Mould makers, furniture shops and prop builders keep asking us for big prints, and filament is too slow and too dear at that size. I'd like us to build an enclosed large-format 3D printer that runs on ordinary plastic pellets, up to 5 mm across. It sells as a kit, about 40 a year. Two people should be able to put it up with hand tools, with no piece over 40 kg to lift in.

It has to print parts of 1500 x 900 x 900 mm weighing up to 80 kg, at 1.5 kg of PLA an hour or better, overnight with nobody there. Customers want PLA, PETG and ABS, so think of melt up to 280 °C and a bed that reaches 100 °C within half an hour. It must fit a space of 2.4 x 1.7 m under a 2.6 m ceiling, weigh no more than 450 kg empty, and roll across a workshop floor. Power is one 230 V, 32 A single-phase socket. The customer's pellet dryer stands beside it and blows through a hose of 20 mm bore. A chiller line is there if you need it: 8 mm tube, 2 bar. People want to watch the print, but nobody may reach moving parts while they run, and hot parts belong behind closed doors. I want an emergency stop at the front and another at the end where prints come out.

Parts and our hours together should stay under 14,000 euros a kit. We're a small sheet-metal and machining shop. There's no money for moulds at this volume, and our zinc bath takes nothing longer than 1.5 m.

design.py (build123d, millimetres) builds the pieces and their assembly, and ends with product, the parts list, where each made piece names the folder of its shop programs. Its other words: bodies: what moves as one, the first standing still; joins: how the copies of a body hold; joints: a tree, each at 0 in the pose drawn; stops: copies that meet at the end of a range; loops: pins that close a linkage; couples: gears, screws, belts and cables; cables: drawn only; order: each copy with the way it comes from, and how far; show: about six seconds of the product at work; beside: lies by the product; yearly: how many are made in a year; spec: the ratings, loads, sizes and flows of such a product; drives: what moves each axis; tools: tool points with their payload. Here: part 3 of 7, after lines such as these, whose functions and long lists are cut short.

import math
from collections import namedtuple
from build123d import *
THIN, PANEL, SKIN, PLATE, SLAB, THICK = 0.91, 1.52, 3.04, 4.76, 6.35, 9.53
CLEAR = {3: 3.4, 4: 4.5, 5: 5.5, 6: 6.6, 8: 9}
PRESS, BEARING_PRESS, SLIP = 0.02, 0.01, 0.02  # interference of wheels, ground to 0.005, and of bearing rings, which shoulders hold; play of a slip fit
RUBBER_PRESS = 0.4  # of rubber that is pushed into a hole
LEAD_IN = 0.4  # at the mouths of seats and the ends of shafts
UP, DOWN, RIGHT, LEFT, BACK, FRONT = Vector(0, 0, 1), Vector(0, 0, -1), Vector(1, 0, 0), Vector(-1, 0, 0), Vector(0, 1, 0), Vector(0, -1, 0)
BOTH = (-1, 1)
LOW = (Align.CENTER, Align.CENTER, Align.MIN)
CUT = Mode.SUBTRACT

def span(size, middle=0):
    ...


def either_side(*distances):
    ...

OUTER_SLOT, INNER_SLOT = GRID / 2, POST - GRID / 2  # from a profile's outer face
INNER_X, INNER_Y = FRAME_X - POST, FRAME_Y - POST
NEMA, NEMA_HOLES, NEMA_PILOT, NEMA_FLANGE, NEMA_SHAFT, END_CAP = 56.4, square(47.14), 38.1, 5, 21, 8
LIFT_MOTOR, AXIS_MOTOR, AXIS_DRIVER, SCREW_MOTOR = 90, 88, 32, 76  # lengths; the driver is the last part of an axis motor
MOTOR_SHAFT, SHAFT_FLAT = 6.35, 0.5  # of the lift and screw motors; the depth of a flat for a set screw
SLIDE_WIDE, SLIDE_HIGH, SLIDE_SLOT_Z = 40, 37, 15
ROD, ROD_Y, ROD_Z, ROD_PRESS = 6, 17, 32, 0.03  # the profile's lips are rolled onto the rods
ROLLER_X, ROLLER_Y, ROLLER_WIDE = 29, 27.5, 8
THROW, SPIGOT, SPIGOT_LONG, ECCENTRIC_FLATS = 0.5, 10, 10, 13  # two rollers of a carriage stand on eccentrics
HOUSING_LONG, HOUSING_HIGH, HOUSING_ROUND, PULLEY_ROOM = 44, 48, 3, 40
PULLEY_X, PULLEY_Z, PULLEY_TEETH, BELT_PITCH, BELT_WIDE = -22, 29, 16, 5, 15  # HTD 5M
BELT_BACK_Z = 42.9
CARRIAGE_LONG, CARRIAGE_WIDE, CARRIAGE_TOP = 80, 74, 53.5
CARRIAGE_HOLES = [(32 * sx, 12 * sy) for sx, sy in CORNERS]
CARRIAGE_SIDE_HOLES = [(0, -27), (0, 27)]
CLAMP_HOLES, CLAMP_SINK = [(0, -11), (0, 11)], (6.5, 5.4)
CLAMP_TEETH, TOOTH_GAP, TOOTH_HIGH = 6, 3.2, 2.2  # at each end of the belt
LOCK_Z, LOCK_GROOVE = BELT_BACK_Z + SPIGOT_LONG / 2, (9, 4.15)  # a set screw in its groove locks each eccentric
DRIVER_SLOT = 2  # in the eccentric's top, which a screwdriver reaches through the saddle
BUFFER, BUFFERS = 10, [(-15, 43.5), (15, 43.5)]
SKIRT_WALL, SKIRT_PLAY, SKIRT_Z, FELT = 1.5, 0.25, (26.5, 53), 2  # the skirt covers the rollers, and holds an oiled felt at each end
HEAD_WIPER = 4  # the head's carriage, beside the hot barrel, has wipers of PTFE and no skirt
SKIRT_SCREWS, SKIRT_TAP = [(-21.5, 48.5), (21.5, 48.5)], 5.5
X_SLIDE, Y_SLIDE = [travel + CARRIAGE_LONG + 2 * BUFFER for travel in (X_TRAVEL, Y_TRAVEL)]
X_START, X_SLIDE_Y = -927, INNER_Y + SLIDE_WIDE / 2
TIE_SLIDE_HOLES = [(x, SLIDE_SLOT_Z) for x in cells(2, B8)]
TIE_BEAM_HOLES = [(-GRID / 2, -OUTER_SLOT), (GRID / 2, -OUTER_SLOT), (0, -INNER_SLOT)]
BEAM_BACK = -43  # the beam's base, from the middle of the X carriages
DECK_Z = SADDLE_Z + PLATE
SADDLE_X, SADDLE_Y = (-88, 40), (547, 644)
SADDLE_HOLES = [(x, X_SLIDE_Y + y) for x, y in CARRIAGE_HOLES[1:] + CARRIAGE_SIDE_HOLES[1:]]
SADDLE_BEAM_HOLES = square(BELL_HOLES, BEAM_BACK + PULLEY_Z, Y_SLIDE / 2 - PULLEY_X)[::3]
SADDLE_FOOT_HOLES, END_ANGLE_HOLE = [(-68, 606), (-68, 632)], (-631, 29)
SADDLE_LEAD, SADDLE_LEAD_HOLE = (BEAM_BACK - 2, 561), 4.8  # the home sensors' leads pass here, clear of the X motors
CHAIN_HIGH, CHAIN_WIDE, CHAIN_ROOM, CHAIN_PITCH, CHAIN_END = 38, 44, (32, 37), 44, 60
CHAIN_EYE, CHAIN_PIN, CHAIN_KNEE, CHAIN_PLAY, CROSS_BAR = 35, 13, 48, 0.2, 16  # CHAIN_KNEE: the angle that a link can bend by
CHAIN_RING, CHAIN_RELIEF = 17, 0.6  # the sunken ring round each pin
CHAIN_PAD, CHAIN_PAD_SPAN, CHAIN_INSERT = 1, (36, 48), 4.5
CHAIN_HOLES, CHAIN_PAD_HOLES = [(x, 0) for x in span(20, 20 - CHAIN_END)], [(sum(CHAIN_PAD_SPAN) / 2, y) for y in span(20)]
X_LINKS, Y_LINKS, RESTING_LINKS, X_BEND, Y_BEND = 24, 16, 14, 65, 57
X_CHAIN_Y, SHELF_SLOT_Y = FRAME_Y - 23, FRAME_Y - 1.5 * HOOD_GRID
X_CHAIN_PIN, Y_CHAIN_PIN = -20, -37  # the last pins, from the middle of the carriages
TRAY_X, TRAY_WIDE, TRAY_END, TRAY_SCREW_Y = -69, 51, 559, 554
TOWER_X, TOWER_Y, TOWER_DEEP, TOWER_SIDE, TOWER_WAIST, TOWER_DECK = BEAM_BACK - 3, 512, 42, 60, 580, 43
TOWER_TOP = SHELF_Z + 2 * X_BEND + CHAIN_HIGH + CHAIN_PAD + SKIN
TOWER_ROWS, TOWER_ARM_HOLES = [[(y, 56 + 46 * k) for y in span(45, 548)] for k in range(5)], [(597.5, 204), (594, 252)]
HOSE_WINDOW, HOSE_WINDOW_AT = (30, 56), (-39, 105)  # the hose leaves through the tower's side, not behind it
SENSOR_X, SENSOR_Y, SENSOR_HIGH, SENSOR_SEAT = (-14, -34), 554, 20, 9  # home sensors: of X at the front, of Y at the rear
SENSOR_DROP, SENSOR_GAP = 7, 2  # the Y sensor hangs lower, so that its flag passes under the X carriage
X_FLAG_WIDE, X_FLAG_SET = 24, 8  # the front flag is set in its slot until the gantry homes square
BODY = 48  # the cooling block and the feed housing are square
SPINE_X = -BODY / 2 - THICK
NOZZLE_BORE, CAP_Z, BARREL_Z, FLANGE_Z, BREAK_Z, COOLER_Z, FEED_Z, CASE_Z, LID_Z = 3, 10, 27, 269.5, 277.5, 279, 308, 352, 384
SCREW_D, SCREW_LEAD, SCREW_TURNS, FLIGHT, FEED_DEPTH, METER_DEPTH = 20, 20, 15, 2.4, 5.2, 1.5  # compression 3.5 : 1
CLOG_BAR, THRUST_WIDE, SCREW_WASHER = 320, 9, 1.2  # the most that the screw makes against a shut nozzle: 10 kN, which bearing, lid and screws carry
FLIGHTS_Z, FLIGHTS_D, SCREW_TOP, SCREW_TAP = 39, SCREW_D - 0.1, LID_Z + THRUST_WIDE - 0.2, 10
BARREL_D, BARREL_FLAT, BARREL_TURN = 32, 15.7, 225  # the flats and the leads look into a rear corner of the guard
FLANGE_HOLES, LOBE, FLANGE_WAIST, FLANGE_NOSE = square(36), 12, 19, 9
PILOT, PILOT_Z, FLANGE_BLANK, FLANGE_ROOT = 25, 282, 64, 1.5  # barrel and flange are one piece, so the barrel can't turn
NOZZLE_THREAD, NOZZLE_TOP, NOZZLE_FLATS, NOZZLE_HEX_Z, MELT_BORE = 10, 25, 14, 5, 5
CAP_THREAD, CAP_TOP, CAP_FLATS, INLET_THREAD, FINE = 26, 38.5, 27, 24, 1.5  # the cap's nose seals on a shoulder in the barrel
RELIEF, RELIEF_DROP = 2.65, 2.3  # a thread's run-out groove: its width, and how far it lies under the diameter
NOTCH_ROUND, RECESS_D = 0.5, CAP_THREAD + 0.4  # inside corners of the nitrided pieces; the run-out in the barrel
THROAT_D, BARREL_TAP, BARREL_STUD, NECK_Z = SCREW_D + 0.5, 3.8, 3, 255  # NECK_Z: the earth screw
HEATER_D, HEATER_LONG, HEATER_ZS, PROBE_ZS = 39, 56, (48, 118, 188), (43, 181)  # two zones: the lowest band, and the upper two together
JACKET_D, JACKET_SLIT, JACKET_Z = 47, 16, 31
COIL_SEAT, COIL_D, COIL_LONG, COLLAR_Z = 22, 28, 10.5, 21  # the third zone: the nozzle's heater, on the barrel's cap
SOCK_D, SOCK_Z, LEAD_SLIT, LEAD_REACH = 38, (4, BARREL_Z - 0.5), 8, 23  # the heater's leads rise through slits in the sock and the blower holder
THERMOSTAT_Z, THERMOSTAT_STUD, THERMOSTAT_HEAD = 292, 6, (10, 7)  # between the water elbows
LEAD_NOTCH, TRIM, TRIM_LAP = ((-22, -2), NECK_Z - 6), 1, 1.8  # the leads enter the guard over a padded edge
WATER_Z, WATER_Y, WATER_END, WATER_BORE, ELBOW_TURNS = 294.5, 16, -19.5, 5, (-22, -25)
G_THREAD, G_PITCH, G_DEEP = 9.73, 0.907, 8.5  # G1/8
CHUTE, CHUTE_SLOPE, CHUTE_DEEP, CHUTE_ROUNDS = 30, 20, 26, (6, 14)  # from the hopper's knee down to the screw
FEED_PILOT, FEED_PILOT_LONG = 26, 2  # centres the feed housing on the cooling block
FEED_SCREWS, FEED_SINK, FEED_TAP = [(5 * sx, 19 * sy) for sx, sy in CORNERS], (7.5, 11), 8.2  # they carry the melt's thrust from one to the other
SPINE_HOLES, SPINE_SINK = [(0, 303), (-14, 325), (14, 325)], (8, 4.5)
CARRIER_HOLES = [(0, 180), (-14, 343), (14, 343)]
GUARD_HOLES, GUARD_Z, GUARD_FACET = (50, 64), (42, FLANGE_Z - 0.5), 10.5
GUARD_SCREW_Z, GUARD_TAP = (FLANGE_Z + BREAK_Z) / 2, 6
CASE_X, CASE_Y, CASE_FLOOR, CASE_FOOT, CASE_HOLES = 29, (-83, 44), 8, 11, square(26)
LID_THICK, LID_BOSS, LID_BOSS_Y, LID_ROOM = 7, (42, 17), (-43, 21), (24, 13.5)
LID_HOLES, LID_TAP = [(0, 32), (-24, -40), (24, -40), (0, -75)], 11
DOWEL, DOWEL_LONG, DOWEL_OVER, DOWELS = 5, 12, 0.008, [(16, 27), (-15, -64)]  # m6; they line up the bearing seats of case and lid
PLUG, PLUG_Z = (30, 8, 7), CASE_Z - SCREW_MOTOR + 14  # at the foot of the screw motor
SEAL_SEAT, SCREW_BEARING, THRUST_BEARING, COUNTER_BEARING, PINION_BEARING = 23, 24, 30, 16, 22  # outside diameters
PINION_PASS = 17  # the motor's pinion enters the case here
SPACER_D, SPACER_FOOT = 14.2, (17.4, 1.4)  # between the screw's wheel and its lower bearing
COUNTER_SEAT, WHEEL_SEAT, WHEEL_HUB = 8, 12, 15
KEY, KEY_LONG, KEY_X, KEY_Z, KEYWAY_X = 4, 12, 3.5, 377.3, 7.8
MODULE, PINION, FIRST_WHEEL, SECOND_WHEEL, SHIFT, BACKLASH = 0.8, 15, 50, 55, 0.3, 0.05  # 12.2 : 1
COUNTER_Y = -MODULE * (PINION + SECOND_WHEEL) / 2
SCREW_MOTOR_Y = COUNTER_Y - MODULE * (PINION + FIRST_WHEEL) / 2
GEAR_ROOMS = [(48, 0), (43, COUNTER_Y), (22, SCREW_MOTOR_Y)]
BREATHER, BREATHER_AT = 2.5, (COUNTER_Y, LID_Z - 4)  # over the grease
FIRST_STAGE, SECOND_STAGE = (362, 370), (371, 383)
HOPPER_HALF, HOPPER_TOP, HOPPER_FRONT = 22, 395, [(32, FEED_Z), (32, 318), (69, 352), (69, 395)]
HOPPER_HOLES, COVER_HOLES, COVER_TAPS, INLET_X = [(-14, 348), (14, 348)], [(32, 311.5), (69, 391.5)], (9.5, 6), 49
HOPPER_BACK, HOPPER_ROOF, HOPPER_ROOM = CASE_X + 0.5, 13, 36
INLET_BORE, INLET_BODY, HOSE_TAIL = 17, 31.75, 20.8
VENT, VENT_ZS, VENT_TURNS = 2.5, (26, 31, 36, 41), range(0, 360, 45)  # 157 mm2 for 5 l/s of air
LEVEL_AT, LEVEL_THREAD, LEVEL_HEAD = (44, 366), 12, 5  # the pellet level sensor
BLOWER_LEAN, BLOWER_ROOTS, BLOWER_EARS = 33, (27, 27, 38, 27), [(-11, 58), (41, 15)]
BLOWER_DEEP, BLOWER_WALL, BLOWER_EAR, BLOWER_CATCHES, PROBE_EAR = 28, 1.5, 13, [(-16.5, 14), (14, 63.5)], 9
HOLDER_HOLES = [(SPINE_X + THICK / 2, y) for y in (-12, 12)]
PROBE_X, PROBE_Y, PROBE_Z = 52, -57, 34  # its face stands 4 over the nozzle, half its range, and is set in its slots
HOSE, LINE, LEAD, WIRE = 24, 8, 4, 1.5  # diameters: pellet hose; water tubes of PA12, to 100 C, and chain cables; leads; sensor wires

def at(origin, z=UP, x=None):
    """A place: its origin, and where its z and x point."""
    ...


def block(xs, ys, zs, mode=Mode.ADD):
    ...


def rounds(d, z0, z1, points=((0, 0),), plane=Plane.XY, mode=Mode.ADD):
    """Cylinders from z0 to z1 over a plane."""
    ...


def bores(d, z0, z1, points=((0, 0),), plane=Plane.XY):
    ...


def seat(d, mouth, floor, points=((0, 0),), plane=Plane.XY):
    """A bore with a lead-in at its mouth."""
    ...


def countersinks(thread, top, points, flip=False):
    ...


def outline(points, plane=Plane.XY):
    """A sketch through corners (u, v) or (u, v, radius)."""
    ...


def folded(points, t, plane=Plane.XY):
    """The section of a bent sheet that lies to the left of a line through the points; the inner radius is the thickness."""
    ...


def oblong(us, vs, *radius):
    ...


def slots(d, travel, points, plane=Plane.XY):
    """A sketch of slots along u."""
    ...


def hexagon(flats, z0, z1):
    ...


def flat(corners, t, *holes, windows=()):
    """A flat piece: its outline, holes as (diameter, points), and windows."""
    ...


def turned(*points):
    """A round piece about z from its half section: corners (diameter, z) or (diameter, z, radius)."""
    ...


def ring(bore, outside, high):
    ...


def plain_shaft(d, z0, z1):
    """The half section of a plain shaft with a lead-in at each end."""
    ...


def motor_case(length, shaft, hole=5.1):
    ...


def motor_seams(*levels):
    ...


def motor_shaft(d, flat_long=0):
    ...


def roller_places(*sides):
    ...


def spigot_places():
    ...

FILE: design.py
def make_carriage():
    with BuildPart() as carriage:
        extrude(outline(oblong(span(CARRIAGE_LONG), span(CARRIAGE_WIDE), 3), Plane.XY.offset(BELT_BACK_Z)), CARRIAGE_TOP - BELT_BACK_Z)
        rounds(10, ROD_Z + ROLLER_WIDE / 2, BELT_BACK_Z, roller_places(-1))
        bores(5, ROD_Z, CARRIAGE_TOP, roller_places(-1) + CARRIAGE_HOLES + CARRIAGE_SIDE_HOLES)
        seat(SPIGOT, BELT_BACK_Z, CARRIAGE_TOP, spigot_places())
        with Locations(*[(*p, CARRIAGE_TOP) for p in CLAMP_HOLES]):
            CounterBoreHole(CLEAR[3] / 2, CLAMP_SINK[0] / 2, CLAMP_SINK[1])
        for s in BOTH:
            bores(3, s * CARRIAGE_LONG / 2, s * (CARRIAGE_LONG / 2 - SKIRT_TAP), SKIRT_SCREWS, Plane.YZ)
            bores(4, s * CARRIAGE_LONG / 2, s * ROLLER_X, [(ROLLER_Y, LOCK_Z)], Plane.YZ)
    return carriage.part


def skirt_gate(half):
    """The opening for the profile, the belt and the buffers."""
    (y, z), r = BUFFERS[1], 4.5
    side = [(half, 0), (half, SLIDE_HIGH), (y + r, SLIDE_HIGH + 2, r), (y + r, z + r, r)]
    return side + [(-p[0], *p[1:]) for p in side[::-1]]


def make_carriage_skirt():
    long, wide = CARRIAGE_LONG + 2 * FELT, CARRIAGE_WIDE + 2 * SKIRT_PLAY
    with BuildPart() as skirt:
        with BuildSketch(Plane.XY.offset(SKIRT_Z[0])):
            RectangleRounded(long + 2 * SKIRT_WALL, wide + 2 * SKIRT_WALL, SKIRT_WALL)
            Rectangle(long, wide, mode=CUT)
        extrude(amount=SKIRT_Z[1] - SKIRT_Z[0])
        extrude(outline(skirt_gate(SLIDE_WIDE / 2 + 0.6), Plane.YZ), long, both=True, mode=CUT)
        for s, screws in zip(BOTH, (SKIRT_SCREWS[:1], SKIRT_SCREWS)):
            bores(CLEAR[3], 0, s * long, screws, Plane.YZ)
        bores(CLEAR[3], -long, long, [(y, LOCK_Z) for y in either_side(ROLLER_Y)], Plane.YZ)  # for the key of the eccentrics' set screws
        bores(2, -long, long, [(s * ROLLER_Y, ROD_Z + ROD) for s in BOTH], Plane.YZ)  # to oil the felts
    return skirt.part


def wiper(thick, rod):
    with BuildPart() as blade:
        add(flat(oblong(span(CARRIAGE_WIDE), SKIRT_Z, 1), thick, (CLEAR[3], SKIRT_SCREWS + [(y, LOCK_Z) for y in either_side(ROLLER_Y)]), windows=[skirt_gate(ROD_Y + 1.5)]))
        bores(rod, 0, thick, [(s * ROD_Y, ROD_Z) for s in BOTH])
    return blade.part


def make_rod_wiper():
    return wiper(FELT, ROD)


def make_head_wiper():
    return wiper(HEAD_WIPER, ROD + 0.1)


def make_eccentric():
    """Turned by its slot or its hexagon, it presses the roller onto the rod."""
    foot, top, d = ROD_Z + ROLLER_WIDE / 2, BELT_BACK_Z + SPIGOT_LONG, SPIGOT - SLIP
    with BuildPart() as eccentric:
        add(turned((0, foot), (d, foot), *plain_shaft(d, foot, top)[3:]))
        hexagon(ECCENTRIC_FLATS, foot + 1, BELT_BACK_Z)
        add(turned(*oblong((LOCK_GROOVE[0], SPIGOT), span(LOCK_GROOVE[1], LOCK_Z))), mode=CUT)
        bores(5, foot, top, [(-THROW, 0)])
        block(span(DRIVER_SLOT), span(2 * SPIGOT), (top - DRIVER_SLOT, top), CUT)
    return eccentric.part


def make_track_roller():
    # The screw clamps its inner ring, and the outer one rolls; one solid
    with BuildPart() as roller:
        add(turned(*oblong((5, 17), span(ROLLER_WIDE))))
        Torus(ROLLER_Y - ROD_Y, ROD / 2, mode=CUT)
    return roller.part


def tooth_gaps():
    with BuildSketch() as gaps:
        with Locations(*[(x, 0) for x in either_side(*[(k + 1.5) * BELT_PITCH for k in range(CLAMP_TEETH)])]):
            SlotCenterToCenter(BELT_WIDE + 0.5, TOOTH_GAP, rotation=90)
    return gaps.sketch


def make_belt_clamp():
    """The teeth of the belt's two ends lie in its grooves."""
    with BuildPart() as clamp:
        add(flat(oblong(span(CARRIAGE_LONG - 4), span(30), 2), SKIN, (3, CLAMP_HOLES)))
        extrude(Pos(0, 0, SKIN) * tooth_gaps(), -TOOTH_HIGH, mode=CUT)
    return clamp.part


def make_tie_plate():
    return flat([(-26, 24, 10), (-26, -62, 25), (26, -62, 25), (26, 24, 10)], SKIN, (CLEAR[5], TIE_SLIDE_HOLES + TIE_BEAM_HOLES))


def saddle(side):
    """Joins an X carriage to an end of the beam; side is -1 at the front."""
    def sided(points):
        return [(x, side * y) for x, y in points]

    with BuildPart() as plate:
        extrude(outline(oblong(SADDLE_X, [side * y for y in SADDLE_Y], 3)), PLATE)
        countersinks(5, PLATE, sided(SADDLE_HOLES))
        countersinks(4, 0, sided(SADDLE_BEAM_HOLES), flip=True)
        bores(5, 0, PLATE, sided(SADDLE_FOOT_HOLES))
        bores(13, 0, PLATE, sided([(BEAM_BACK + PULLEY_Z, Y_SLIDE / 2 - PULLEY_X)]))  # clears the pulley's shaft
        bores(CLAMP_SINK[0], 0, PLATE, sided(shifted(CLAMP_HOLES, (0, X_SLIDE_Y))))  # the belt clamp's screws come out here
        bores(SPIGOT, 0, PLATE, sided(shifted(roller_places(1), (0, X_SLIDE_Y))))  # over the eccentrics
        bores(SADDLE_LEAD_HOLE, 0, PLATE, sided([SADDLE_LEAD]))
        bores(4, 0, PLATE, sided([(TRAY_X, TRAY_SCREW_Y)]))
        bores(3, 0, PLATE, sided([(SENSOR_X[side > 0], SENSOR_Y)]))
    return plate.part


def make_front_saddle():
    return saddle(-1)


def make_rear_saddle():
    return saddle(1)


# ---------------------------------------------------------------- Cable chains and home sensors


def chain_crescent(plane):
    """The sunken half ring behind each eye."""
    with BuildSketch(plane) as crescent:
        Circle(CHAIN_EYE / 2 - 1.5)
        Circle(CHAIN_RING / 2 + 1, mode=CUT)
        add(outline([(0, -CHAIN_EYE), (CHAIN_EYE, -CHAIN_EYE), (CHAIN_EYE / 2, CHAIN_EYE), (-CHAIN_RING / 2, 0), (0, 0)]), mode=CUT)
    return crescent.sketch


def chain_eyes(x):
    """Cuts a link's end back to its outer halves, with a hole for the next link's pins."""
    half, split, pin = CHAIN_WIDE / 2, (CHAIN_WIDE + CHAIN_ROOM[1] + 2 * CHAIN_PLAY) / 4, [(x, 0)]
    rounds(CHAIN_EYE, -half, half, pin, Plane.XZ)
    bores(CHAIN_EYE + 2 * CHAIN_PLAY, -split, split, pin, Plane.XZ)
    bores(CHAIN_PIN + CHAIN_PLAY, -half, half, pin, Plane.XZ)
    for s in BOTH:
        bores(CHAIN_RING, s * half, s * (half - CHAIN_RELIEF), pin, Plane.XZ)
        extrude(chain_crescent(Plane.XZ.offset(s * half).shift_origin((x, -s * half, 0))), -s * CHAIN_RELIEF, mode=CUT)


def chain_pins():
    """Cuts a link's start back to its inner halves, each with a pin."""
    half, split = CHAIN_WIDE / 2, (CHAIN_WIDE + CHAIN_ROOM[1] - 2 * CHAIN_PLAY) / 4
    for s in BOTH:
        bores(CHAIN_EYE + 2 * CHAIN_PLAY, s * split, s * half, plane=Plane.XZ)
    rounds(CHAIN_EYE, -split, split, plane=Plane.XZ)
    rounds(CHAIN_PIN, -half, half, plane=Plane.XZ)


def chain_room():
    block(span(4 * CHAIN_END), span(CHAIN_ROOM[1]), span(2 * CHAIN_HIGH), CUT)


def make_chain_link():
    """It bends toward +z until its bevels meet; its square shoulders keep it from bending back."""
    half = CHAIN_HIGH / 2
    bevel = half * math.tan(math.radians(CHAIN_KNEE / 2))
    side = [(0, -half), (CHAIN_PITCH, -half), (CHAIN_PITCH, 0), (CHAIN_PITCH - bevel, half), (bevel, half), (0, 0)]
    with BuildPart() as link:
        extrude(outline(side, Plane.XZ), CHAIN_WIDE / 2, both=True)
        chain_pins()
        chain_eyes(CHAIN_PITCH)
        chain_room()
        for s in BOTH:
            block(span(CROSS_BAR, CHAIN_PITCH / 2), span(CHAIN_ROOM[1]), (s * CHAIN_ROOM[0] / 2, s * half))
            block(span(10, CHAIN_PITCH / 2), span(3, s * CHAIN_WIDE / 2), (half - 6, half - 2.5), CUT)  # where the inner bar clips on
    return link.part


def make_moving_chain_end():
    """It pivots on the last link; its pad, with two threaded inserts, stands proud of the chain's back."""
    back, pad = -CHAIN_HIGH / 2, CHAIN_PAD_SPAN
    with BuildPart() as end:
        extrude(outline([(0, back), (pad[1], back), (pad[1], -CHAIN_ROOM[0] / 2), (pad[0], -CHAIN_ROOM[0] / 2), (CHAIN_EYE / 2, -2), (0, -2)], Plane.XZ), CHAIN_WIDE / 2, both=True)
        chain_pins()
        chain_room()
        block(pad, span(CHAIN_WIDE), (back - CHAIN_PAD, back - CHAIN_PAD + CHAIN_INSERT))
        bores(4, -CHAIN_HIGH, 0, CHAIN_PAD_HOLES)
    return end.part


def fixed_end(d, y=0):
    half = CHAIN_HIGH / 2
    with BuildPart() as end:
        extrude(outline([(0, -half), (0, 0), (-half / 2, half), (-CHAIN_EYE / 2 - 6, half), (-CHAIN_END, 0), (-CHAIN_END, -half)], Plane.XZ), CHAIN_WIDE / 2, both=True)
        chain_eyes(0)
        chain_room()
        block((-CHAIN_END, -half), span(CHAIN_ROOM[1]), (-half, CHAIN_INSERT - half))
        bores(d, -half, 0, [(x, y) for x, _ in CHAIN_HOLES])
    return end.part


def make_fixed_chain_end():
    return fixed_end(4)


def make_resting_chain():
    # The long chain's fixed end and the links that never leave the shelf are one solid
    with BuildPart() as chain:
        with Locations((-RESTING_LINKS * CHAIN_PITCH, 0, 0)):
            add(fixed_end(CLEAR[5], SHELF_SLOT_Y - X_CHAIN_Y))
        with Locations(*[(-k * CHAIN_PITCH, 0, 0) for k in range(1, RESTING_LINKS + 1)]):
            add(make_chain_link())
            for s in BOTH:
                rounds(CHAIN_PIN + 2, s * CHAIN_ROOM[1] / 2, s * (CHAIN_WIDE / 2 - 1), plane=Plane.XZ)
    return chain.part


def make_chain_tray():
    half = TRAY_WIDE / 2
    with BuildPart() as tray:
        extrude(folded([(-half, 24), (-half, 0), (half, 0), (half, 24)], PANEL, Plane.XZ), TRAY_END, both=True)
        bores(CLEAR[4], 0, PANEL, [(0, s * TRAY_SCREW_Y) for s in BOTH])
        bores(CLEAR[4], 0, PANEL, [(0, Y_CHAIN_PIN - x) for x, _ in CHAIN_HOLES])
    return tray.part


def make_cable_tower():
    """Leads the lines from the long chain down to the beam: a web with a foot, one side folded back, and a roof that carries the chain's end."""
    top, deck, edge, waist = TOWER_TOP - DECK_Z, TOWER_DECK, SADDLE_Y[1], TOWER_WAIST
    foot, gate, bend = TRAY_END + 4, X_CHAIN_Y - CHAIN_WIDE / 2 - 1, 2 * SKIN
    arm = top - SKIN - CHAIN_PAD - CHAIN_HIGH - 1
    web = [(foot, 0), (edge, 0), (edge, deck, 3), (waist, deck, 6), (waist, arm - 38, 10), (edge, arm - 8, 3), (edge, arm, 3), (gate, arm, 3)]
    web += [(gate, top), (TOWER_Y + bend, top), (TOWER_Y + bend, deck), (foot, deck)]
    with BuildPart() as tower:
        extrude(folded([(-TOWER_DEEP, 0), (0, 0), (0, top), (-TOWER_DEEP, top)], SKIN, Plane.XZ), -edge)
        extrude(outline(web, Plane.YZ), -TOWER_DEEP, mode=Mode.INTERSECT)
        extrude(outline([(-TOWER_DEEP, gate), (-9.5, gate), (-9.5, edge, 3), (-TOWER_DEEP, edge, 3)], Plane.XY.offset(top)), -SKIN)
        extrude(folded([(-TOWER_SIDE, TOWER_Y), (0, TOWER_Y), (0, TOWER_Y + 2 * bend)], SKIN, Plane.XY.offset(deck)), top - deck - bend - 1)
        extrude(outline([(-TOWER_SIDE, deck), (-bend - 1, deck), (-bend - 1, top), (-TOWER_SIDE, top, bend)], Plane.XZ.offset(-TOWER_Y)), -SKIN)
        bores(CLEAR[5], 0, SKIN, [(x - TOWER_X, y) for x, y in SADDLE_FOOT_HOLES])
        bores(CLEAR[4], top - SKIN, top, [(X_CHAIN_PIN - TOWER_X - x, X_CHAIN_Y + y) for x, y in CHAIN_PAD_HOLES])
        bores(CLEAR[4], -SKIN, 0, sum(TOWER_ROWS, TOWER_ARM_HOLES), Plane.YZ)
        extrude(outline(oblong(*map(span, HOSE_WINDOW, HOSE_WINDOW_AT), HOSE / 2), Plane.XZ.offset(-TOWER_Y)), -SKIN, mode=CUT)
    return tower.part


def make_gantry_end_angle():
    with BuildPart() as angle:
        extrude(folded([(-TOWER_DEEP, 0), (2 * SKIN, 0), (2 * SKIN, SLIDE_WIDE)], SKIN, Plane.XZ.offset(Y_SLIDE / 2 + HOUSING_LONG)), SADDLE_Y[1] - Y_SLIDE / 2 - HOUSING_LONG)
        bores(CLEAR[5], 0, SKIN, [(x - TOWER_X, -y) for x, y in SADDLE_FOOT_HOLES])
        bores(CLEAR[3], SKIN, 2 * SKIN, [END_ANGLE_HOLE], Plane.YZ)
    return angle.part


def make_home_sensor():
    with BuildPart() as sensor:
        extrude(outline(oblong(span(26), span(18), 1.5)), SENSOR_HIGH)
        with Locations((0, 0, SENSOR_HIGH)):
            CounterBoreHole(CLEAR[3] / 2, 3.25, SENSOR_HIGH - SENSOR_SEAT)
    return sensor.part


def make_sensor_bracket():
    """Clamped between the rear saddle and the Y home sensor, which its leg shields."""
    foot = -SENSOR_DROP - SENSOR_HIGH
    with BuildPart() as bracket:
        extrude(outline([(-9, 0), (13, 0), (13, foot, 1), (9.4, foot, 1), (9.4, -SENSOR_DROP), (-9, -SENSOR_DROP, 1)], Plane.YZ.offset(-14)), 52)
        bores(CLEAR[3], -SENSOR_DROP, 0)
        bores(2 * WIRE, -SENSOR_DROP, 0, shifted([SADDLE_LEAD], (-SENSOR_X[1], -SENSOR_Y)))
    return bracket.part

def make_x_home_flag():
    """Its top lip lies flat under the sensor."""
    top, (tip, stem) = CARRIAGE_TOP - SENSOR_HIGH - SENSOR_GAP, span(20, SENSOR_Y - INNER_Y)
    with BuildPart() as flag:
        extrude(folded([(0, -OUTER_SLOT - 9), (0, 4), (stem, 4), (stem, top), (tip, top)], SKIN, Plane.YZ), X_FLAG_WIDE / 2, both=True)
        extrude(slots(CLEAR[5], X_FLAG_SET, [(0, -OUTER_SLOT)], Plane.XZ), SKIN, both=True, mode=CUT)
    return flag.part


# ---------------------------------------------------------------- Pellet head


def stud(d, end, shoulder):
    """The half section of an outside thread from its end to its shoulder, with a chamfer and a run-out groove."""
    s, root = math.copysign(1, shoulder - end), d - RELIEF_DROP
    return [(d - 2, end), (d, end + s), (d, shoulder - s * RELIEF), (root, shoulder - s * RELIEF, NOTCH_ROUND), (root, shoulder, NOTCH_ROUND)]


def nozzle_tip():
    return [(NOZZLE_BORE + 2.5, 0), (12, NOZZLE_HEX_Z)]


def make_nozzle():
    with BuildPart() as nozzle:
        add(turned((0, 0), *nozzle_tip(), (NOZZLE_THREAD, CAP_Z), *stud(NOZZLE_THREAD, NOZZLE_TOP, CAP_Z)[::-1], (0, NOZZLE_TOP)))
        hexagon(NOZZLE_FLATS, NOZZLE_HEX_Z, CAP_Z)
        add(turned((0, 0), (NOZZLE_BORE, 0), (NOZZLE_BORE, NOZZLE_HEX_Z - 0.6), (MELT_BORE, NOZZLE_HEX_Z), (MELT_BORE, NOZZLE_TOP), (0, NOZZLE_TOP)), mode=CUT)
    return nozzle.part


def cap_body():
    return [*plain_shaft(COIL_SEAT, CAP_Z, COLLAR_Z)[1:3], (COIL_SEAT, COLLAR_Z, NOTCH_ROUND), (BARREL_D, COLLAR_Z), (BARREL_D, BARREL_Z - 0.3)]


def cap_funnel():
    return [(SCREW_D, CAP_TOP), (NOZZLE_THREAD, NOZZLE_TOP + 1)]


def make_barrel_cap():
    with BuildPart() as cap:
        add(turned((NOZZLE_THREAD, CAP_Z), *cap_body(), *stud(CAP_THREAD, CAP_TOP, cap_body()[-1][1])[::-1], *cap_funnel()))
        for s in BOTH:
            block(span(BODY), (s * CAP_FLATS / 2, s * BODY), (CAP_Z, BARREL_Z), CUT)  # spanner flats
    return cap.part


def barrel_seats():
    """Flats with a tapped hole, for the two thermocouples and the earth screw."""
    return [at((BARREL_FLAT, 0, z), RIGHT, UP) for z in (*PROBE_ZS, NECK_Z)]


def barrel_neck():
    """From the top down: the lead-in of the pilot that stands in the cooling block."""
    return [(PILOT - 2 * LEAD_IN, PILOT_Z), (PILOT, PILOT_Z - LEAD_IN)]


def flange_plane():
    return Plane(Rot(0, 0, -BARREL_TURN))


def guard_screw_place():
    return Location(flange_plane()) * at((BODY / 2, 0, GUARD_SCREW_Z), RIGHT)


def make_barrel():
    root = BARREL_D + 2 * FLANGE_ROOT + 1
    outside = [(BARREL_D, BARREL_Z), (BARREL_D, FLANGE_Z, FLANGE_ROOT), (root, FLANGE_Z), (root, BREAK_Z), (PILOT, BREAK_Z, NOTCH_ROUND), *barrel_neck()[::-1]]
    bore = [(SCREW_D + 2 * LEAD_IN, PILOT_Z), (SCREW_D, PILOT_Z - LEAD_IN), (SCREW_D, CAP_TOP)]
    with BuildPart() as barrel:
        extrude(flange_plane().offset(FLANGE_Z) * flange_outline(), BREAK_Z - FLANGE_Z)
        bores(BARREL_D, FLANGE_Z, BREAK_Z)
        add(turned(*outside, *bore, (CAP_THREAD, CAP_TOP - NOTCH_ROUND), (CAP_THREAD, BARREL_Z)))
        add(turned(*oblong((SCREW_D / 2, RECESS_D), (CAP_TOP - RELIEF, CAP_TOP), NOTCH_ROUND)), mode=CUT)
        bores(CLEAR[4], FLANGE_Z, BREAK_Z, FLANGE_HOLES, flange_plane())
        bores(3, -GUARD_TAP, 0, plane=Plane(guard_screw_place()))
        for place in barrel_seats():
            extrude(outline(oblong(span(9), span(BARREL_D)), Plane(place)), 1, mode=CUT)
            bores(3, -BARREL_TAP, 0, plane=Plane(place))
    return barrel.part


def flange_outline():
    """Four lobes, and between the front ones a nose for the guard's screw."""
    gap = BODY / 2 - LOBE
    notches = [(turn, span(2 * gap)) for turn in (90, 180, 270)] + [(0, (s * FLANGE_NOSE / 2, s * gap)) for s in BOTH]
    with BuildSketch() as lobes:
        RectangleRounded(BODY, BODY, LOBE / 2)
        for turn, across in notches:
            add(outline(oblong((FLANGE_WAIST, BODY), across, 3.5)), rotation=turn, mode=CUT)
        fillet([v for v in lobes.vertices() if math.dist(sorted((abs(v.X), abs(v.Y))), (gap, BODY / 2)) < 1e-5], 1.4)
    return lobes.sketch


def make_heat_break():
    with BuildPart() as gasket:
        extrude(flange_outline(), COOLER_Z - BREAK_Z)
        bores(PILOT + 2 * NOTCH_ROUND + 0.2, 0, COOLER_Z - BREAK_Z)
        bores(CLEAR[4], 0, COOLER_Z - BREAK_Z, FLANGE_HOLES)
    return gasket.part


def make_barrel_jacket():
    """Sprung over the heaters; their clamps and the leads lie in its slit."""
    high = HEATER_ZS[-1] + HEATER_LONG - JACKET_Z
    with BuildPart() as jacket:
        add(ring(HEATER_D - 0.4, JACKET_D, high))
        block((0, JACKET_D), span(JACKET_SLIT), (0, high), CUT)
    return jacket.part


def screw_nose():
    root = SCREW_D - 2 * METER_DEPTH
    return [(4, FLIGHTS_Z - 12), (root, FLIGHTS_Z - 1), (root, FLIGHTS_Z)]


def screw_steps():
    """Above the flights, from the top down: thrust bearing, wheel and spacer, bearing, seal; (diameter, from, to)."""
    floor = CASE_Z + CASE_FLOOR
    levels = [SCREW_TOP, LID_Z - 0.2, floor - 0.2, floor - 5, CASE_Z]
    return list(zip((10, WHEEL_SEAT - SLIP, 15, 17), levels, levels[1:]))


def stepped(steps):
    """The half section of a shaft from its end toward its middle, each step with a lead-in."""
    return list(dict.fromkeys(p for d, start, end in steps for p in ((d - LEAD_IN, start), (d, start + math.copysign(LEAD_IN, end - start)), (d, end))))


def make_extruder_screw():
    """Right-handed: six turns of feed, five of compression, four of metering; above them the journals and the wheel's seat."""
    top = FLIGHTS_Z + SCREW_TURNS * SCREW_LEAD
    deep, shallow = SCREW_D - 2 * FEED_DEPTH, SCREW_D - 2 * METER_DEPTH
    with BuildPart() as groove:
        with BuildLine() as path:
            Helix(SCREW_LEAD, SCREW_LEAD, SCREW_D / 2)
        sweep(outline(oblong((deep / 2 - 0.5, SCREW_D / 2 + 0.5), span(SCREW_LEAD - FLIGHT)), Plane.XZ), path.line, is_frenet=True)
    with BuildPart() as screw:
        rounds(FLIGHTS_D, FLIGHTS_Z, top)
        with Locations(*[Location((0, 0, FLIGHTS_Z + (k - 0.6) * SCREW_LEAD), (0, 0, 40)) for k in range(SCREW_TURNS + 2)]):
            add(groove.part, mode=CUT)
        root = [*screw_nose()[:2], (shallow, FLIGHTS_Z + 4 * SCREW_LEAD), (deep, FLIGHTS_Z + 9 * SCREW_LEAD), (deep, top)]
        add(turned((0, root[0][1]), *root, (FLIGHTS_D, top), (FLIGHTS_D, CASE_Z), *stepped(screw_steps())[::-1], (0, SCREW_TOP)))
        with Locations((KEY_X, 0, KEY_Z)):
            add(make_screw_key(), mode=CUT)  # keyed shaft 12
        bores(5, SCREW_TOP - SCREW_TAP, SCREW_TOP)
    return screw.part


def key_outline():
    with BuildSketch(Plane.YZ) as slot:
        SlotOverall(KEY_LONG, KEY, rotation=90)
    return slot.sketch


def make_screw_key():
    with BuildPart() as key:
        extrude(key_outline(), KEY)
        chamfer(key.edges().group_by(Axis.X)[-1], 0.25)
    return key.part


def make_screw_seal():
    """Its lip looks down, and keeps pellet dust out of the bearing."""
    return turned((SEAL_SEAT, 0), (SEAL_SEAT + RUBBER_PRESS / 2, 0.5), (SEAL_SEAT + RUBBER_PRESS / 2, 2.8), (17.6, 2.8), (16.7, 0.6), (18, 0.3), (19, 1.8), (21, 1.8), (21, 0))


def spacer_outside():
    floor, (foot, high) = CASE_Z + CASE_FLOOR, SPACER_FOOT
    return [(SPACER_D, SECOND_STAGE[0]), (SPACER_D, floor + high), (foot, floor + high), (foot, floor)]


def make_screw_spacer():
    """The end screw clamps both inner rings through it, so the screw hangs on its lower bearing when it runs backward."""
    outside = spacer_outside()
    return turned((WHEEL_SEAT + 0.1, outside[0][1]), *outside, (WHEEL_SEAT + 0.1, outside[-1][1]))


def make_screw_washer():
    return ring(5.3, 15, SCREW_WASHER)


def make_band_heater():
    with BuildPart() as heater:
        add(ring(BARREL_D, HEATER_D, HEATER_LONG))
        block((BARREL_D / 2 + 2, BARREL_D / 2 + 9), span(8), (6, HEATER_LONG - 6))  # clamp and leads
    return heater.part


def make_nozzle_heater():
    with BuildPart() as heater:
        rounds(COIL_D, 0, COIL_LONG)
        seat(COIL_SEAT, COIL_LONG, 0)
        block((COIL_D / 2 - 1, BARREL_D / 2 + 1), span(LEAD_SLIT - 1), (2, COIL_LONG - 1))  # clamp and leads
    return heater.part


def make_nozzle_sock():
    """It grips the heater and the cap's collar, and leaves only the nozzle's cone in the blowers' air."""
    (foot, top), hole, coil, collar = SOCK_Z, NOZZLE_FLATS + 2.4, COIL_D - RUBBER_PRESS, BARREL_D - RUBBER_PRESS
    inside = [(collar, top), (collar, COLLAR_Z), (coil, COLLAR_Z), (coil, CAP_Z), (hole, CAP_Z), (hole, foot)]
    with BuildPart() as sock:
        add(turned(*inside, (COIL_SEAT + 2, foot), (SOCK_D, CAP_Z, 4), (SOCK_D, top)))
        block((0, SOCK_D), span(LEAD_SLIT), (CAP_Z + 2, top), CUT)
    return sock.part


def make_cooler_thermostat():
    flats, high = THERMOSTAT_HEAD
    with BuildPart() as thermostat:
        rounds(4, -THERMOSTAT_STUD, 0)
        hexagon(flats, 0, high)
    return thermostat.part


def make_thermocouple():
    with BuildPart() as probe:
        rounds(3, -BARREL_STUD, 0)
        hexagon(7, 0, 4)
    return probe.part


def make_barrel_earth():
    with BuildPart() as terminal:
        add(make_thermocouple())
        rounds(5, 4, 6)
    return terminal.part


def make_cooling_block():
    half = BODY / 2
    with BuildPart() as cooler:
        extrude(outline(oblong(span(BODY), span(BODY), 2), Plane.XY.offset(COOLER_Z)), FEED_Z - COOLER_Z)
        bores(THROAT_D, COOLER_Z, FEED_Z)
        seat(PILOT + 0.1, COOLER_Z, PILOT_Z + 0.2)
        seat(FEED_PILOT, FEED_Z, FEED_Z - FEED_PILOT_LONG - 0.2)
        bores(4, COOLER_Z, COOLER_Z + 7.5, FLANGE_HOLES)
        bores(4, FEED_Z - FEED_TAP, FEED_Z, FEED_SCREWS)
        bores(4, -half, 8 - half, SPINE_HOLES[:1], Plane.YZ)
        bores(4, half - THERMOSTAT_STUD - 1.5, half, [(0, THERMOSTAT_Z)], Plane.YZ)
        ports = [(s * WATER_Y, WATER_Z) for s in BOTH]
        bores(WATER_BORE, WATER_END, half, ports, Plane.YZ)  # the water runs in a U round the throat
        bores(G_THREAD, half - G_DEEP, half, ports, Plane.YZ)  # G1/8 port
        bores(WATER_BORE, -WATER_Y, half, [(-WATER_Y, WATER_Z)], Plane.XZ)
        bores(6, half - 8.5, half, [(-WATER_Y, WATER_Z)], Plane.XZ)
    return cooler.part


def elbow_places():
    return [at((BODY / 2, s * WATER_Y, WATER_Z), RIGHT, FRONT) * Rot(0, 0, turn) for s, turn in zip(BOTH, ELBOW_TURNS)]


def make_water_elbow():
    with BuildPart() as elbow:
        rounds(G_THREAD, -6, 0)
        hexagon(13, 0, 5)
        rounds(13, 5, 20)
        rounds(12, 0, 14, [(0, 13)], Plane.YZ)
        bores(5, -6, 16)
        bores(5, 0, 14, [(0, 13)], Plane.YZ)
    return elbow.part


def chute_plane():
    """Through the hopper's knee; its z points up the slope."""
    x, z = HOPPER_FRONT[1]
    return Plane(Pos(x, 0, z) * Rot(0, -CHUTE_SLOPE, 0) * Location(Plane.YZ))


def chute():
    (left, right), (floor, roof) = span(CHUTE), CHUTE_ROUNDS
    return outline([(left, 0, floor), (right, 0, floor), (right, CHUTE, roof), (left, CHUTE, roof)], chute_plane())


def make_feed_housing():
    half = BODY / 2
    with BuildPart() as housing:
        extrude(outline(oblong(span(BODY), span(BODY), 2), Plane.XY.offset(FEED_Z)), CASE_Z - FEED_Z)
        rounds(FEED_PILOT - SLIP, FEED_Z - FEED_PILOT_LONG, FEED_Z)
        bores(THROAT_D, COOLER_Z, CASE_Z)
        with Locations(*[(*p, CASE_Z) for p in FEED_SCREWS]):
            CounterBoreHole(CLEAR[4] / 2, FEED_SINK[0] / 2, FEED_SINK[1])
        extrude(chute(), CHUTE_DEEP, both=True, mode=CUT)
        bores(4, -half, 9 - half, SPINE_HOLES[1:], Plane.YZ)
        bores(4, half - 6, half, HOPPER_HOLES, Plane.YZ)
        bores(4, CASE_Z - 9.5, CASE_Z, CASE_HOLES)
    return housing.part


def hopper_room():
    return oblong(span(HOPPER_ROOM), (FEED_Z - 6, HOPPER_TOP - HOPPER_ROOF), 6)


def hopper_side():
    foot, knee, nose, top = HOPPER_FRONT
    with BuildSketch(Plane.XZ) as side:
        add(outline([(BODY / 2, FEED_Z), foot, knee, (*nose, 1.6), top, (BODY / 2, HOPPER_TOP)]))
        with Locations((knee[0] + 5.4, knee[1] - 2.4)):
            Circle(6, mode=CUT)  # relief for the cutter
    return side.sketch


def make_hopper():
    back, foot = BODY / 2, HOPPER_FRONT[0]
    with BuildPart() as hopper:
        extrude(hopper_side(), HOPPER_HALF, both=True)
        block((back, HOPPER_BACK), span(2 * HOPPER_HALF), (CASE_Z - 0.5, HOPPER_TOP), CUT)
        extrude(outline(hopper_room(), Plane.YZ.offset(foot[0])), 40, mode=CUT)
        extrude(chute(), CHUTE_DEEP, both=True, mode=CUT)
        bores(CLEAR[4], back, 40, HOPPER_HOLES, Plane.YZ)
        bores(INLET_THREAD, HOPPER_TOP - HOPPER_ROOF - 1, HOPPER_TOP, [(INLET_X, 0)])
        bores(LEVEL_THREAD, -HOPPER_HALF, 0, [LEVEL_AT], Plane.XZ)
        for (x, z), deep in zip(COVER_HOLES, COVER_TAPS):
            bores(3, x - deep, x, [(0, z)], Plane.YZ)
    return hopper.part


def make_hopper_cover():
    with BuildPart() as cover:
        extrude(folded(HOPPER_FRONT[::-1], THIN, Plane.XZ), HOPPER_HALF, both=True)
        for x, z in COVER_HOLES:
            bores(CLEAR[3], x, x + THIN, [(0, z)], Plane.YZ)
    return cover.part


def inlet_tail():
    return [(19, 68), (HOSE_TAIL, 65), (HOSE_TAIL, 44), (24, 44), (24, 22), (INLET_BODY, 22)]


def vent_places():
    return [Rot(0, 0, turn) * at((INLET_THREAD / 2, 0, z), RIGHT) for turn in VENT_TURNS for z in VENT_ZS]


def make_pellet_inlet():
    """The carrying air leaves through the holes under the foam ring."""
    with BuildPart() as inlet:
        add(turned((INLET_BORE, -HOPPER_ROOF), *stud(INLET_THREAD, -HOPPER_ROOF, 0), (INLET_BODY, 0), *inlet_tail()[::-1], (INLET_BORE, inlet_tail()[0][1])))
        with Locations(*vent_places()):
            Hole(VENT / 2, 6)
    return inlet.part


def make_vent_foam():
    with BuildPart() as foam:
        add(ring(23.2, 38, 22))
        fillet([e for e in foam.edges().filter_by(GeomType.CIRCLE) if e.radius > 15], 5)
    return foam.part


def make_hose_cuff():
    # The end of the pellet hose, drawn apart from the rest of it
    return ring(20, HOSE, 30)


def make_hose_clip():
    worm = [(HOSE / 2 + 4.2, 4.5)]
    with BuildPart() as clip:
        add(ring(HOSE, HOSE + 1.6, 9))
        rounds(9, -7, 7, worm, Plane.XZ)
        rounds(5, -9, 9, worm, Plane.XZ)
        with BuildSketch(Plane.XZ.offset(-9)):
            with Locations(*worm):
                RegularPolygon(3.5, 6, major_radius=False)
        extrude(amount=-5)
        bores(HOSE, -1, 10)
    return clip.part


def make_level_sensor():
    with BuildPart() as sensor:
        rounds(LEVEL_THREAD, -5, 0)
        hexagon(15, 0, LEVEL_HEAD)
    return sensor.part


def gear_tip(teeth, shift):
    return MODULE * (teeth + 2 + 2 * shift)


def gear(teeth, shift, z0, z1):
    """Involute teeth of 20 degrees, one of them on +x."""
    pitch, angle, step = MODULE * teeth / 2, math.radians(20), math.tau / teeth
    base, tip, root = pitch * math.cos(angle), gear_tip(teeth, shift) / 2, pitch - MODULE * (1.25 - shift)
    half = (MODULE * (math.pi / 2 + 2 * shift * math.tan(angle)) - BACKLASH) / (2 * pitch) + math.tan(angle) - angle
    radii = [max(base, root) + (tip - max(base, root)) * k / 4 for k in range(5)]
    flank = [(r, half - math.tan(math.acos(base / r)) + math.acos(base / r)) for r in radii]
    flank = [(root, half)] * (root < base) + flank

    def polar(r, a):
        return r * math.cos(a), r * math.sin(a)

    with BuildSketch(Plane.XY.offset(z0)) as wheel:
        with BuildLine():
            for a in [k * step for k in range(teeth)]:
                rising, falling = [[polar(r, a + s * turn) for r, turn in flank] for s in BOTH]
                Spline(*rising)
                ThreePointArc(rising[-1], polar(tip, a), falling[-1])
                Spline(*falling[::-1])
                ThreePointArc(falling[0], polar(root, a + step / 2), polar(root, a + step - flank[0][1]))
        make_face()
    extrude(wheel.sketch, z1 - z0)


def make_motor_pinion():
    with BuildPart() as pinion:
        gear(PINION, SHIFT, FIRST_STAGE[0] - 1, FIRST_STAGE[1] + 1)
        seat(MOTOR_SHAFT - PRESS, FIRST_STAGE[0] - 1, LID_Z)
    return pinion.part


def make_counter_wheel():
    with BuildPart() as wheel:
        gear(FIRST_WHEEL, -SHIFT, *FIRST_STAGE)
        seat(COUNTER_SEAT, FIRST_STAGE[1], CASE_Z)
    return wheel.part


def countershaft_steps():
    """From its lower end up to the pinion, and from its upper end down to it."""
    floor, over = CASE_Z + CASE_FLOOR, BEARING_PRESS / 2
    lower = [(5 + over, floor - 4, floor + 1), (7, floor + 1, FIRST_STAGE[0]), (COUNTER_SEAT + PRESS, *FIRST_STAGE), (10, FIRST_STAGE[1], SECOND_STAGE[0])]
    return lower, [(8 + over, LID_Z + 7, LID_Z), (10, LID_Z, SECOND_STAGE[1])]


def make_countershaft():
    lower, upper = map(stepped, countershaft_steps())
    with BuildPart() as shaft:
        add(turned((0, lower[0][1]), *lower, *upper[::-1], (0, upper[0][1])))
        gear(PINION, SHIFT, *SECOND_STAGE)
    return shaft.part


def keyway():
    return outline(oblong((0, KEYWAY_X), span(KEY), NOTCH_ROUND))  # keyed hub 12


def make_screw_wheel():
    with BuildPart() as wheel:
        gear(SECOND_WHEEL, -SHIFT, *SECOND_STAGE)
        rounds(WHEEL_HUB, SECOND_STAGE[1], LID_Z)
        seat(WHEEL_SEAT, SECOND_STAGE[0], LID_Z)
        extrude(keyway(), LID_Z, mode=CUT)
    return wheel.part


def case_outline(foot=False):
    """Round the wheels and the screws of the lid; the foot is square where the motor hangs."""
    front, back = CASE_Y
    half = [(9, back, 8), (CASE_X, 24, 12)] + ([(CASE_X, front, 4)] if foot else [(CASE_X, -44, 5), (22, -52, 9), (22, -70, 8), (10, front, 8)])
    return half + [(-x, y, r) for x, y, r in half[::-1]]


def make_gear_case():
    floor = CASE_Z + CASE_FLOOR
    with BuildPart() as case:
        extrude(outline(case_outline(foot=True), Plane.XY.offset(CASE_Z)), CASE_FOOT)
        extrude(outline(case_outline(), Plane.XY.offset(CASE_Z)), LID_Z - CASE_Z)
        for d, y in GEAR_ROOMS:
            bores(d, floor, LID_Z, [(0, y)])
        seat(SCREW_BEARING - BEARING_PRESS, floor, floor - 5)  # seat for bearing 6802
        bores(SEAL_SEAT, CASE_Z, floor)  # seat for sealing ring 17 x 23 x 3
        seat(COUNTER_BEARING, floor, floor - 4, [(0, COUNTER_Y)])  # seat for bearing 625
        bores(COUNTER_BEARING - 3, floor - 4.5, floor, [(0, COUNTER_Y)])
        bores(PINION_PASS, CASE_Z, floor, [(0, SCREW_MOTOR_Y)])
        seat(NEMA_PILOT + 0.1, CASE_Z, CASE_Z + 2.5, [(0, SCREW_MOTOR_Y)])  # NEMA 23 mount
        bores(5, CASE_Z, CASE_Z + 6.5, [(x, y + SCREW_MOTOR_Y) for x, y in NEMA_HOLES])
        countersinks(4, floor, CASE_HOLES)
        bores(5, LID_Z - LID_TAP, LID_Z, LID_HOLES)
        bores(DOWEL, LID_Z - DOWEL_LONG / 2, LID_Z, DOWELS)
        bores(BREATHER, -CASE_X, 0, [BREATHER_AT], Plane.YZ)
    return case.part


def make_gear_lid():
    with BuildPart() as lid:
        extrude(outline(case_outline()), LID_THICK)
        extrude(outline(oblong(span(LID_BOSS[0]), LID_BOSS_Y, 20)), LID_BOSS[1])
        seat(THRUST_BEARING, 0, THRUST_WIDE)  # housing seat 7200: it takes the screw's thrust
        bores(LID_ROOM[0], 0, LID_ROOM[1])
        seat(PINION_BEARING, 0, 7, [(0, COUNTER_Y)])  # seat for bearing 608
        bores(PINION_BEARING - 4, 0, 8, [(0, COUNTER_Y)])
        bores(CLEAR[5], 0, LID_THICK, LID_HOLES)
        bores(DOWEL + SLIP, 0, LID_THICK, DOWELS)
    return lid.part


def make_lid_dowel():
    return turned(*plain_shaft(DOWEL + DOWEL_OVER, 0, DOWEL_LONG))


def make_screw_bearing_outer():
    return ring(18, SCREW_BEARING, 5)


def make_screw_bearing_inner():
    return ring(15, 17.9, 5)


def make_thrust_bearing_outer():
    return ring(18, THRUST_BEARING, THRUST_WIDE)


def make_thrust_bearing_inner():
    return ring(10, 17.9, THRUST_WIDE)


def make_counter_bearing_outer():
    return ring(8.6, COUNTER_BEARING, 5)


def make_counter_bearing_inner():
    return ring(5, 8.5, 5)


def make_pinion_bearing_outer():
    return ring(12.6, PINION_BEARING, 7)


def make_pinion_bearing_inner():
    return ring(8, 12.5, 7)


def plug_tongue(mode=Mode.ADD):
    block((NEMA / 2 - 5, NEMA / 2), span(PLUG[0] - 3), span(PLUG[1] - 3, PLUG_Z - CASE_Z), mode)


def make_screw_motor():
    with BuildPart() as motor:
        add(motor_case(SCREW_MOTOR, MOTOR_SHAFT))
        motor_seams(-END_CAP, END_CAP - SCREW_MOTOR)
        plug_tongue(CUT)
    return motor.part


def make_motor_plug():
    wide, high, deep = PLUG
    with BuildPart() as plug:
        block((NEMA / 2, NEMA / 2 + deep), span(wide), span(high, PLUG_Z - CASE_Z))
        plug_tongue()
        for k in range(6):
            block(span(4, NEMA / 2 + deep), span(2.6, 4 * (k - 2.5)), span(3.4, PLUG_Z - CASE_Z), CUT)
    return plug.part


def make_screw_motor_shaft():
    return motor_shaft(MOTOR_SHAFT)


def make_head_spine():
    front, foot = SPINE_X + THICK, BARREL_Z + SKIN
    with BuildPart() as spine:
        block((SPINE_X, front), span(BODY), (foot, CASE_Z - 0.5))
        bores(CLEAR[4], SPINE_X, front, SPINE_HOLES, Plane.YZ)
        bores(SPINE_SINK[0], SPINE_X, SPINE_X + SPINE_SINK[1], SPINE_HOLES, Plane.YZ)
        bores(5, SPINE_X, front, CARRIER_HOLES, Plane.YZ)
        bores(4, foot, foot + 9, HOLDER_HOLES)
        for s in BOTH:
            bores(3, s * BODY / 2, s * (BODY / 2 - 8), [(SPINE_X + THICK / 2, z) for z in GUARD_HOLES], Plane.XZ)
    return spine.part


def lead_notch(grow=0):
    (left, right), foot = LEAD_NOTCH
    return outline(oblong((left - grow, right + grow), (foot - grow, GUARD_Z[1] + 8), 3 + grow), Plane.XZ.offset(BODY / 2 + THIN / 2))


def make_guard_edge_trim():
    with BuildPart() as trim:
        extrude(lead_notch(TRIM_LAP), THIN / 2 + TRIM, both=True)
        extrude(lead_notch(TRIM_LAP + 1) - lead_notch(), THIN / 2 - 0.1, both=True, mode=CUT)
        extrude(lead_notch(-TRIM), SKIN, both=True, mode=CUT)
        block(span(2 * BODY), span(2 * BODY), (GUARD_Z[1], FEED_Z), CUT)
    return trim.part


def make_barrel_guard():
    half, facet, (foot, top) = BODY / 2, GUARD_FACET, GUARD_Z
    with BuildPart() as guard:
        extrude(folded([(SPINE_X, half), (facet, half), (half, facet), (half, -facet), (facet, -half), (SPINE_X, -half)], THIN, Plane.XY.offset(foot)), top - foot)
        extrude(outline([(-8, top), (8, top), (0, top + 12, 4)], Plane.YZ.offset(half)), THIN)
        with Locations(*[Rot(0, 0, 45 * s) * Pos(half, 0, top) for s in BOTH]):
            Box(6, 13, 9, mode=CUT)  # clear of the flange's screws
        extrude(lead_notch(), THIN, both=True, mode=CUT)
        bores(CLEAR[3], -BODY, BODY, [(SPINE_X + THICK / 2, z) for z in GUARD_HOLES], Plane.XZ)
        bores(CLEAR[3], 0, BODY, [(0, GUARD_SCREW_Z)], Plane.YZ)
    return guard.part


def blower_places():
    """On each petal of the holder: y runs up the petal, z out of it."""
    lean = math.radians(BLOWER_LEAN)
    return [Rot(0, 0, 90 * k) * at((root, 0, BARREL_Z), Vector(math.cos(lean), 0, -math.sin(lean)), BACK) for k, root in enumerate(BLOWER_ROOTS)]


def make_blower_holder():
    lean, neck = math.radians(BLOWER_LEAN), 17
    petal = [(-neck, 5), (neck, 5), (46, 9, 4), (46, 40, 12), (26, 63, 12), (-neck, 63, 4)]
    with BuildPart() as holder:
        block((4 - BLOWER_ROOTS[2], BLOWER_ROOTS[0] - 4), span(2 * BLOWER_ROOTS[1] - 8), (BARREL_Z, BARREL_Z + SKIN))
        for k, (root, place) in enumerate(zip(BLOWER_ROOTS, blower_places())):
            fold = [(0, BARREL_Z), (root, BARREL_Z), (root + 8 * math.sin(lean), BARREL_Z + 8 * math.cos(lean))]
            extrude(folded(fold, SKIN, Plane(Rot(0, 0, 90 * k) * Location(Plane.XZ))), neck, both=True)
            extrude(outline(petal, Plane(place)), -SKIN)
            bores(3, -SKIN, 0, BLOWER_EARS, Plane(place))
        bores(BARREL_D + 3, BARREL_Z, BARREL_Z + SKIN)
        extrude(outline(oblong((0, LEAD_REACH), span(LEAD_SLIT), 3), Plane(Rot(0, 0, BARREL_TURN)).offset(BARREL_Z)), SKIN, mode=CUT)
        bores(CLEAR[4], BARREL_Z, BARREL_Z + SKIN, HOLDER_HOLES)
    return holder.part


def scroll(inset, z):
    """The outline of a blower, with its mouth at the foot."""
    d = inset
    return outline([(d - 17, -1), (14 - d, -1), (14 - d, 6 + d), (43 - d, 6 + d, 27 - d), (43 - d, 64 - d, 29 - d), (d - 17, 64 - d, 30 - d)], Plane.XY.offset(z))


def make_blower():
    # One solid with its wheel
    hub, deep, wall = [(15, 33)], BLOWER_DEEP, BLOWER_WALL
    with BuildPart() as blower:
        extrude(scroll(0, 0), deep)
        extrude(scroll(-0.6, deep / 2), -1.2)  # the seam of its two shells
        rounds(44, deep, deep + 0.8, hub)
        rounds(9, 0, BLOWER_EAR, BLOWER_EARS)
        for x, y in BLOWER_CATCHES:  # they hold the shells together
            block(span(4, x), span(4, y), span(10, deep / 2))
        extrude(scroll(wall, wall), deep - 2 * wall, mode=CUT)
        bores(40, deep - wall, deep + 1, hub)
        rounds(27, 1, deep - 2, hub)
        bores(3, deep - 2.6, deep, hub)
        with Locations((*hub[0], 1)), PolarLocations(21, 24):
            Box(6, 0.8, deep - 4, rotation=(0, 0, 25), align=LOW)
        bores(CLEAR[3], 0, BLOWER_EAR, BLOWER_EARS)
    return blower.part


def probe_holes():
    return [(PROBE_Y + 5 * s, PROBE_Z) for s in BOTH]


def make_probe_arm():
    """Runs forward along the guard, and turns aside ahead of the blower."""
    side, end = -BODY / 2 - THIN, PROBE_Y - 10
    shape = [(SPINE_X, 44, 2), (PROBE_X - 22, 44), (PROBE_X - 10, PROBE_Z - 6), (PROBE_X, PROBE_Z - 6), (PROBE_X, PROBE_Z + 6), (PROBE_X - 8, PROBE_Z + 6)]
    shape += [(PROBE_X - 20, 56), (0, 56), (-20, 70, 2), (SPINE_X, 70, 2)]
    with BuildPart() as arm:
        extrude(folded([(PROBE_X, end), (PROBE_X, side), (SPINE_X, side)], SKIN), GUARD_Z[1])
        extrude(outline(shape, Plane.XZ), -end, mode=Mode.INTERSECT)
        bores(CLEAR[3], 0, BODY, [(SPINE_X + THICK / 2, z) for z in GUARD_HOLES], Plane.XZ)
        bores(3, PROBE_X - SKIN, PROBE_X, probe_holes(), Plane.YZ)
    return arm.part


def make_bed_probe():
    with BuildPart() as probe:
        block(span(18), (-30, -6), (0, 18))
        fillet(probe.edges().filter_by(Axis.Y), 1.5)
        block(span(18), (-6, 6), (0, PROBE_EAR))
        rounds(5.5, -14, -6, [(0, 5)], Plane.XZ)  # the lead's sleeve
        with BuildSketch(), GridLocations(10, 0, 2, 1):
            SlotCenterToCenter(3, CLEAR[3], rotation=90)
        extrude(amount=PROBE_EAR, mode=CUT)
    return probe.part
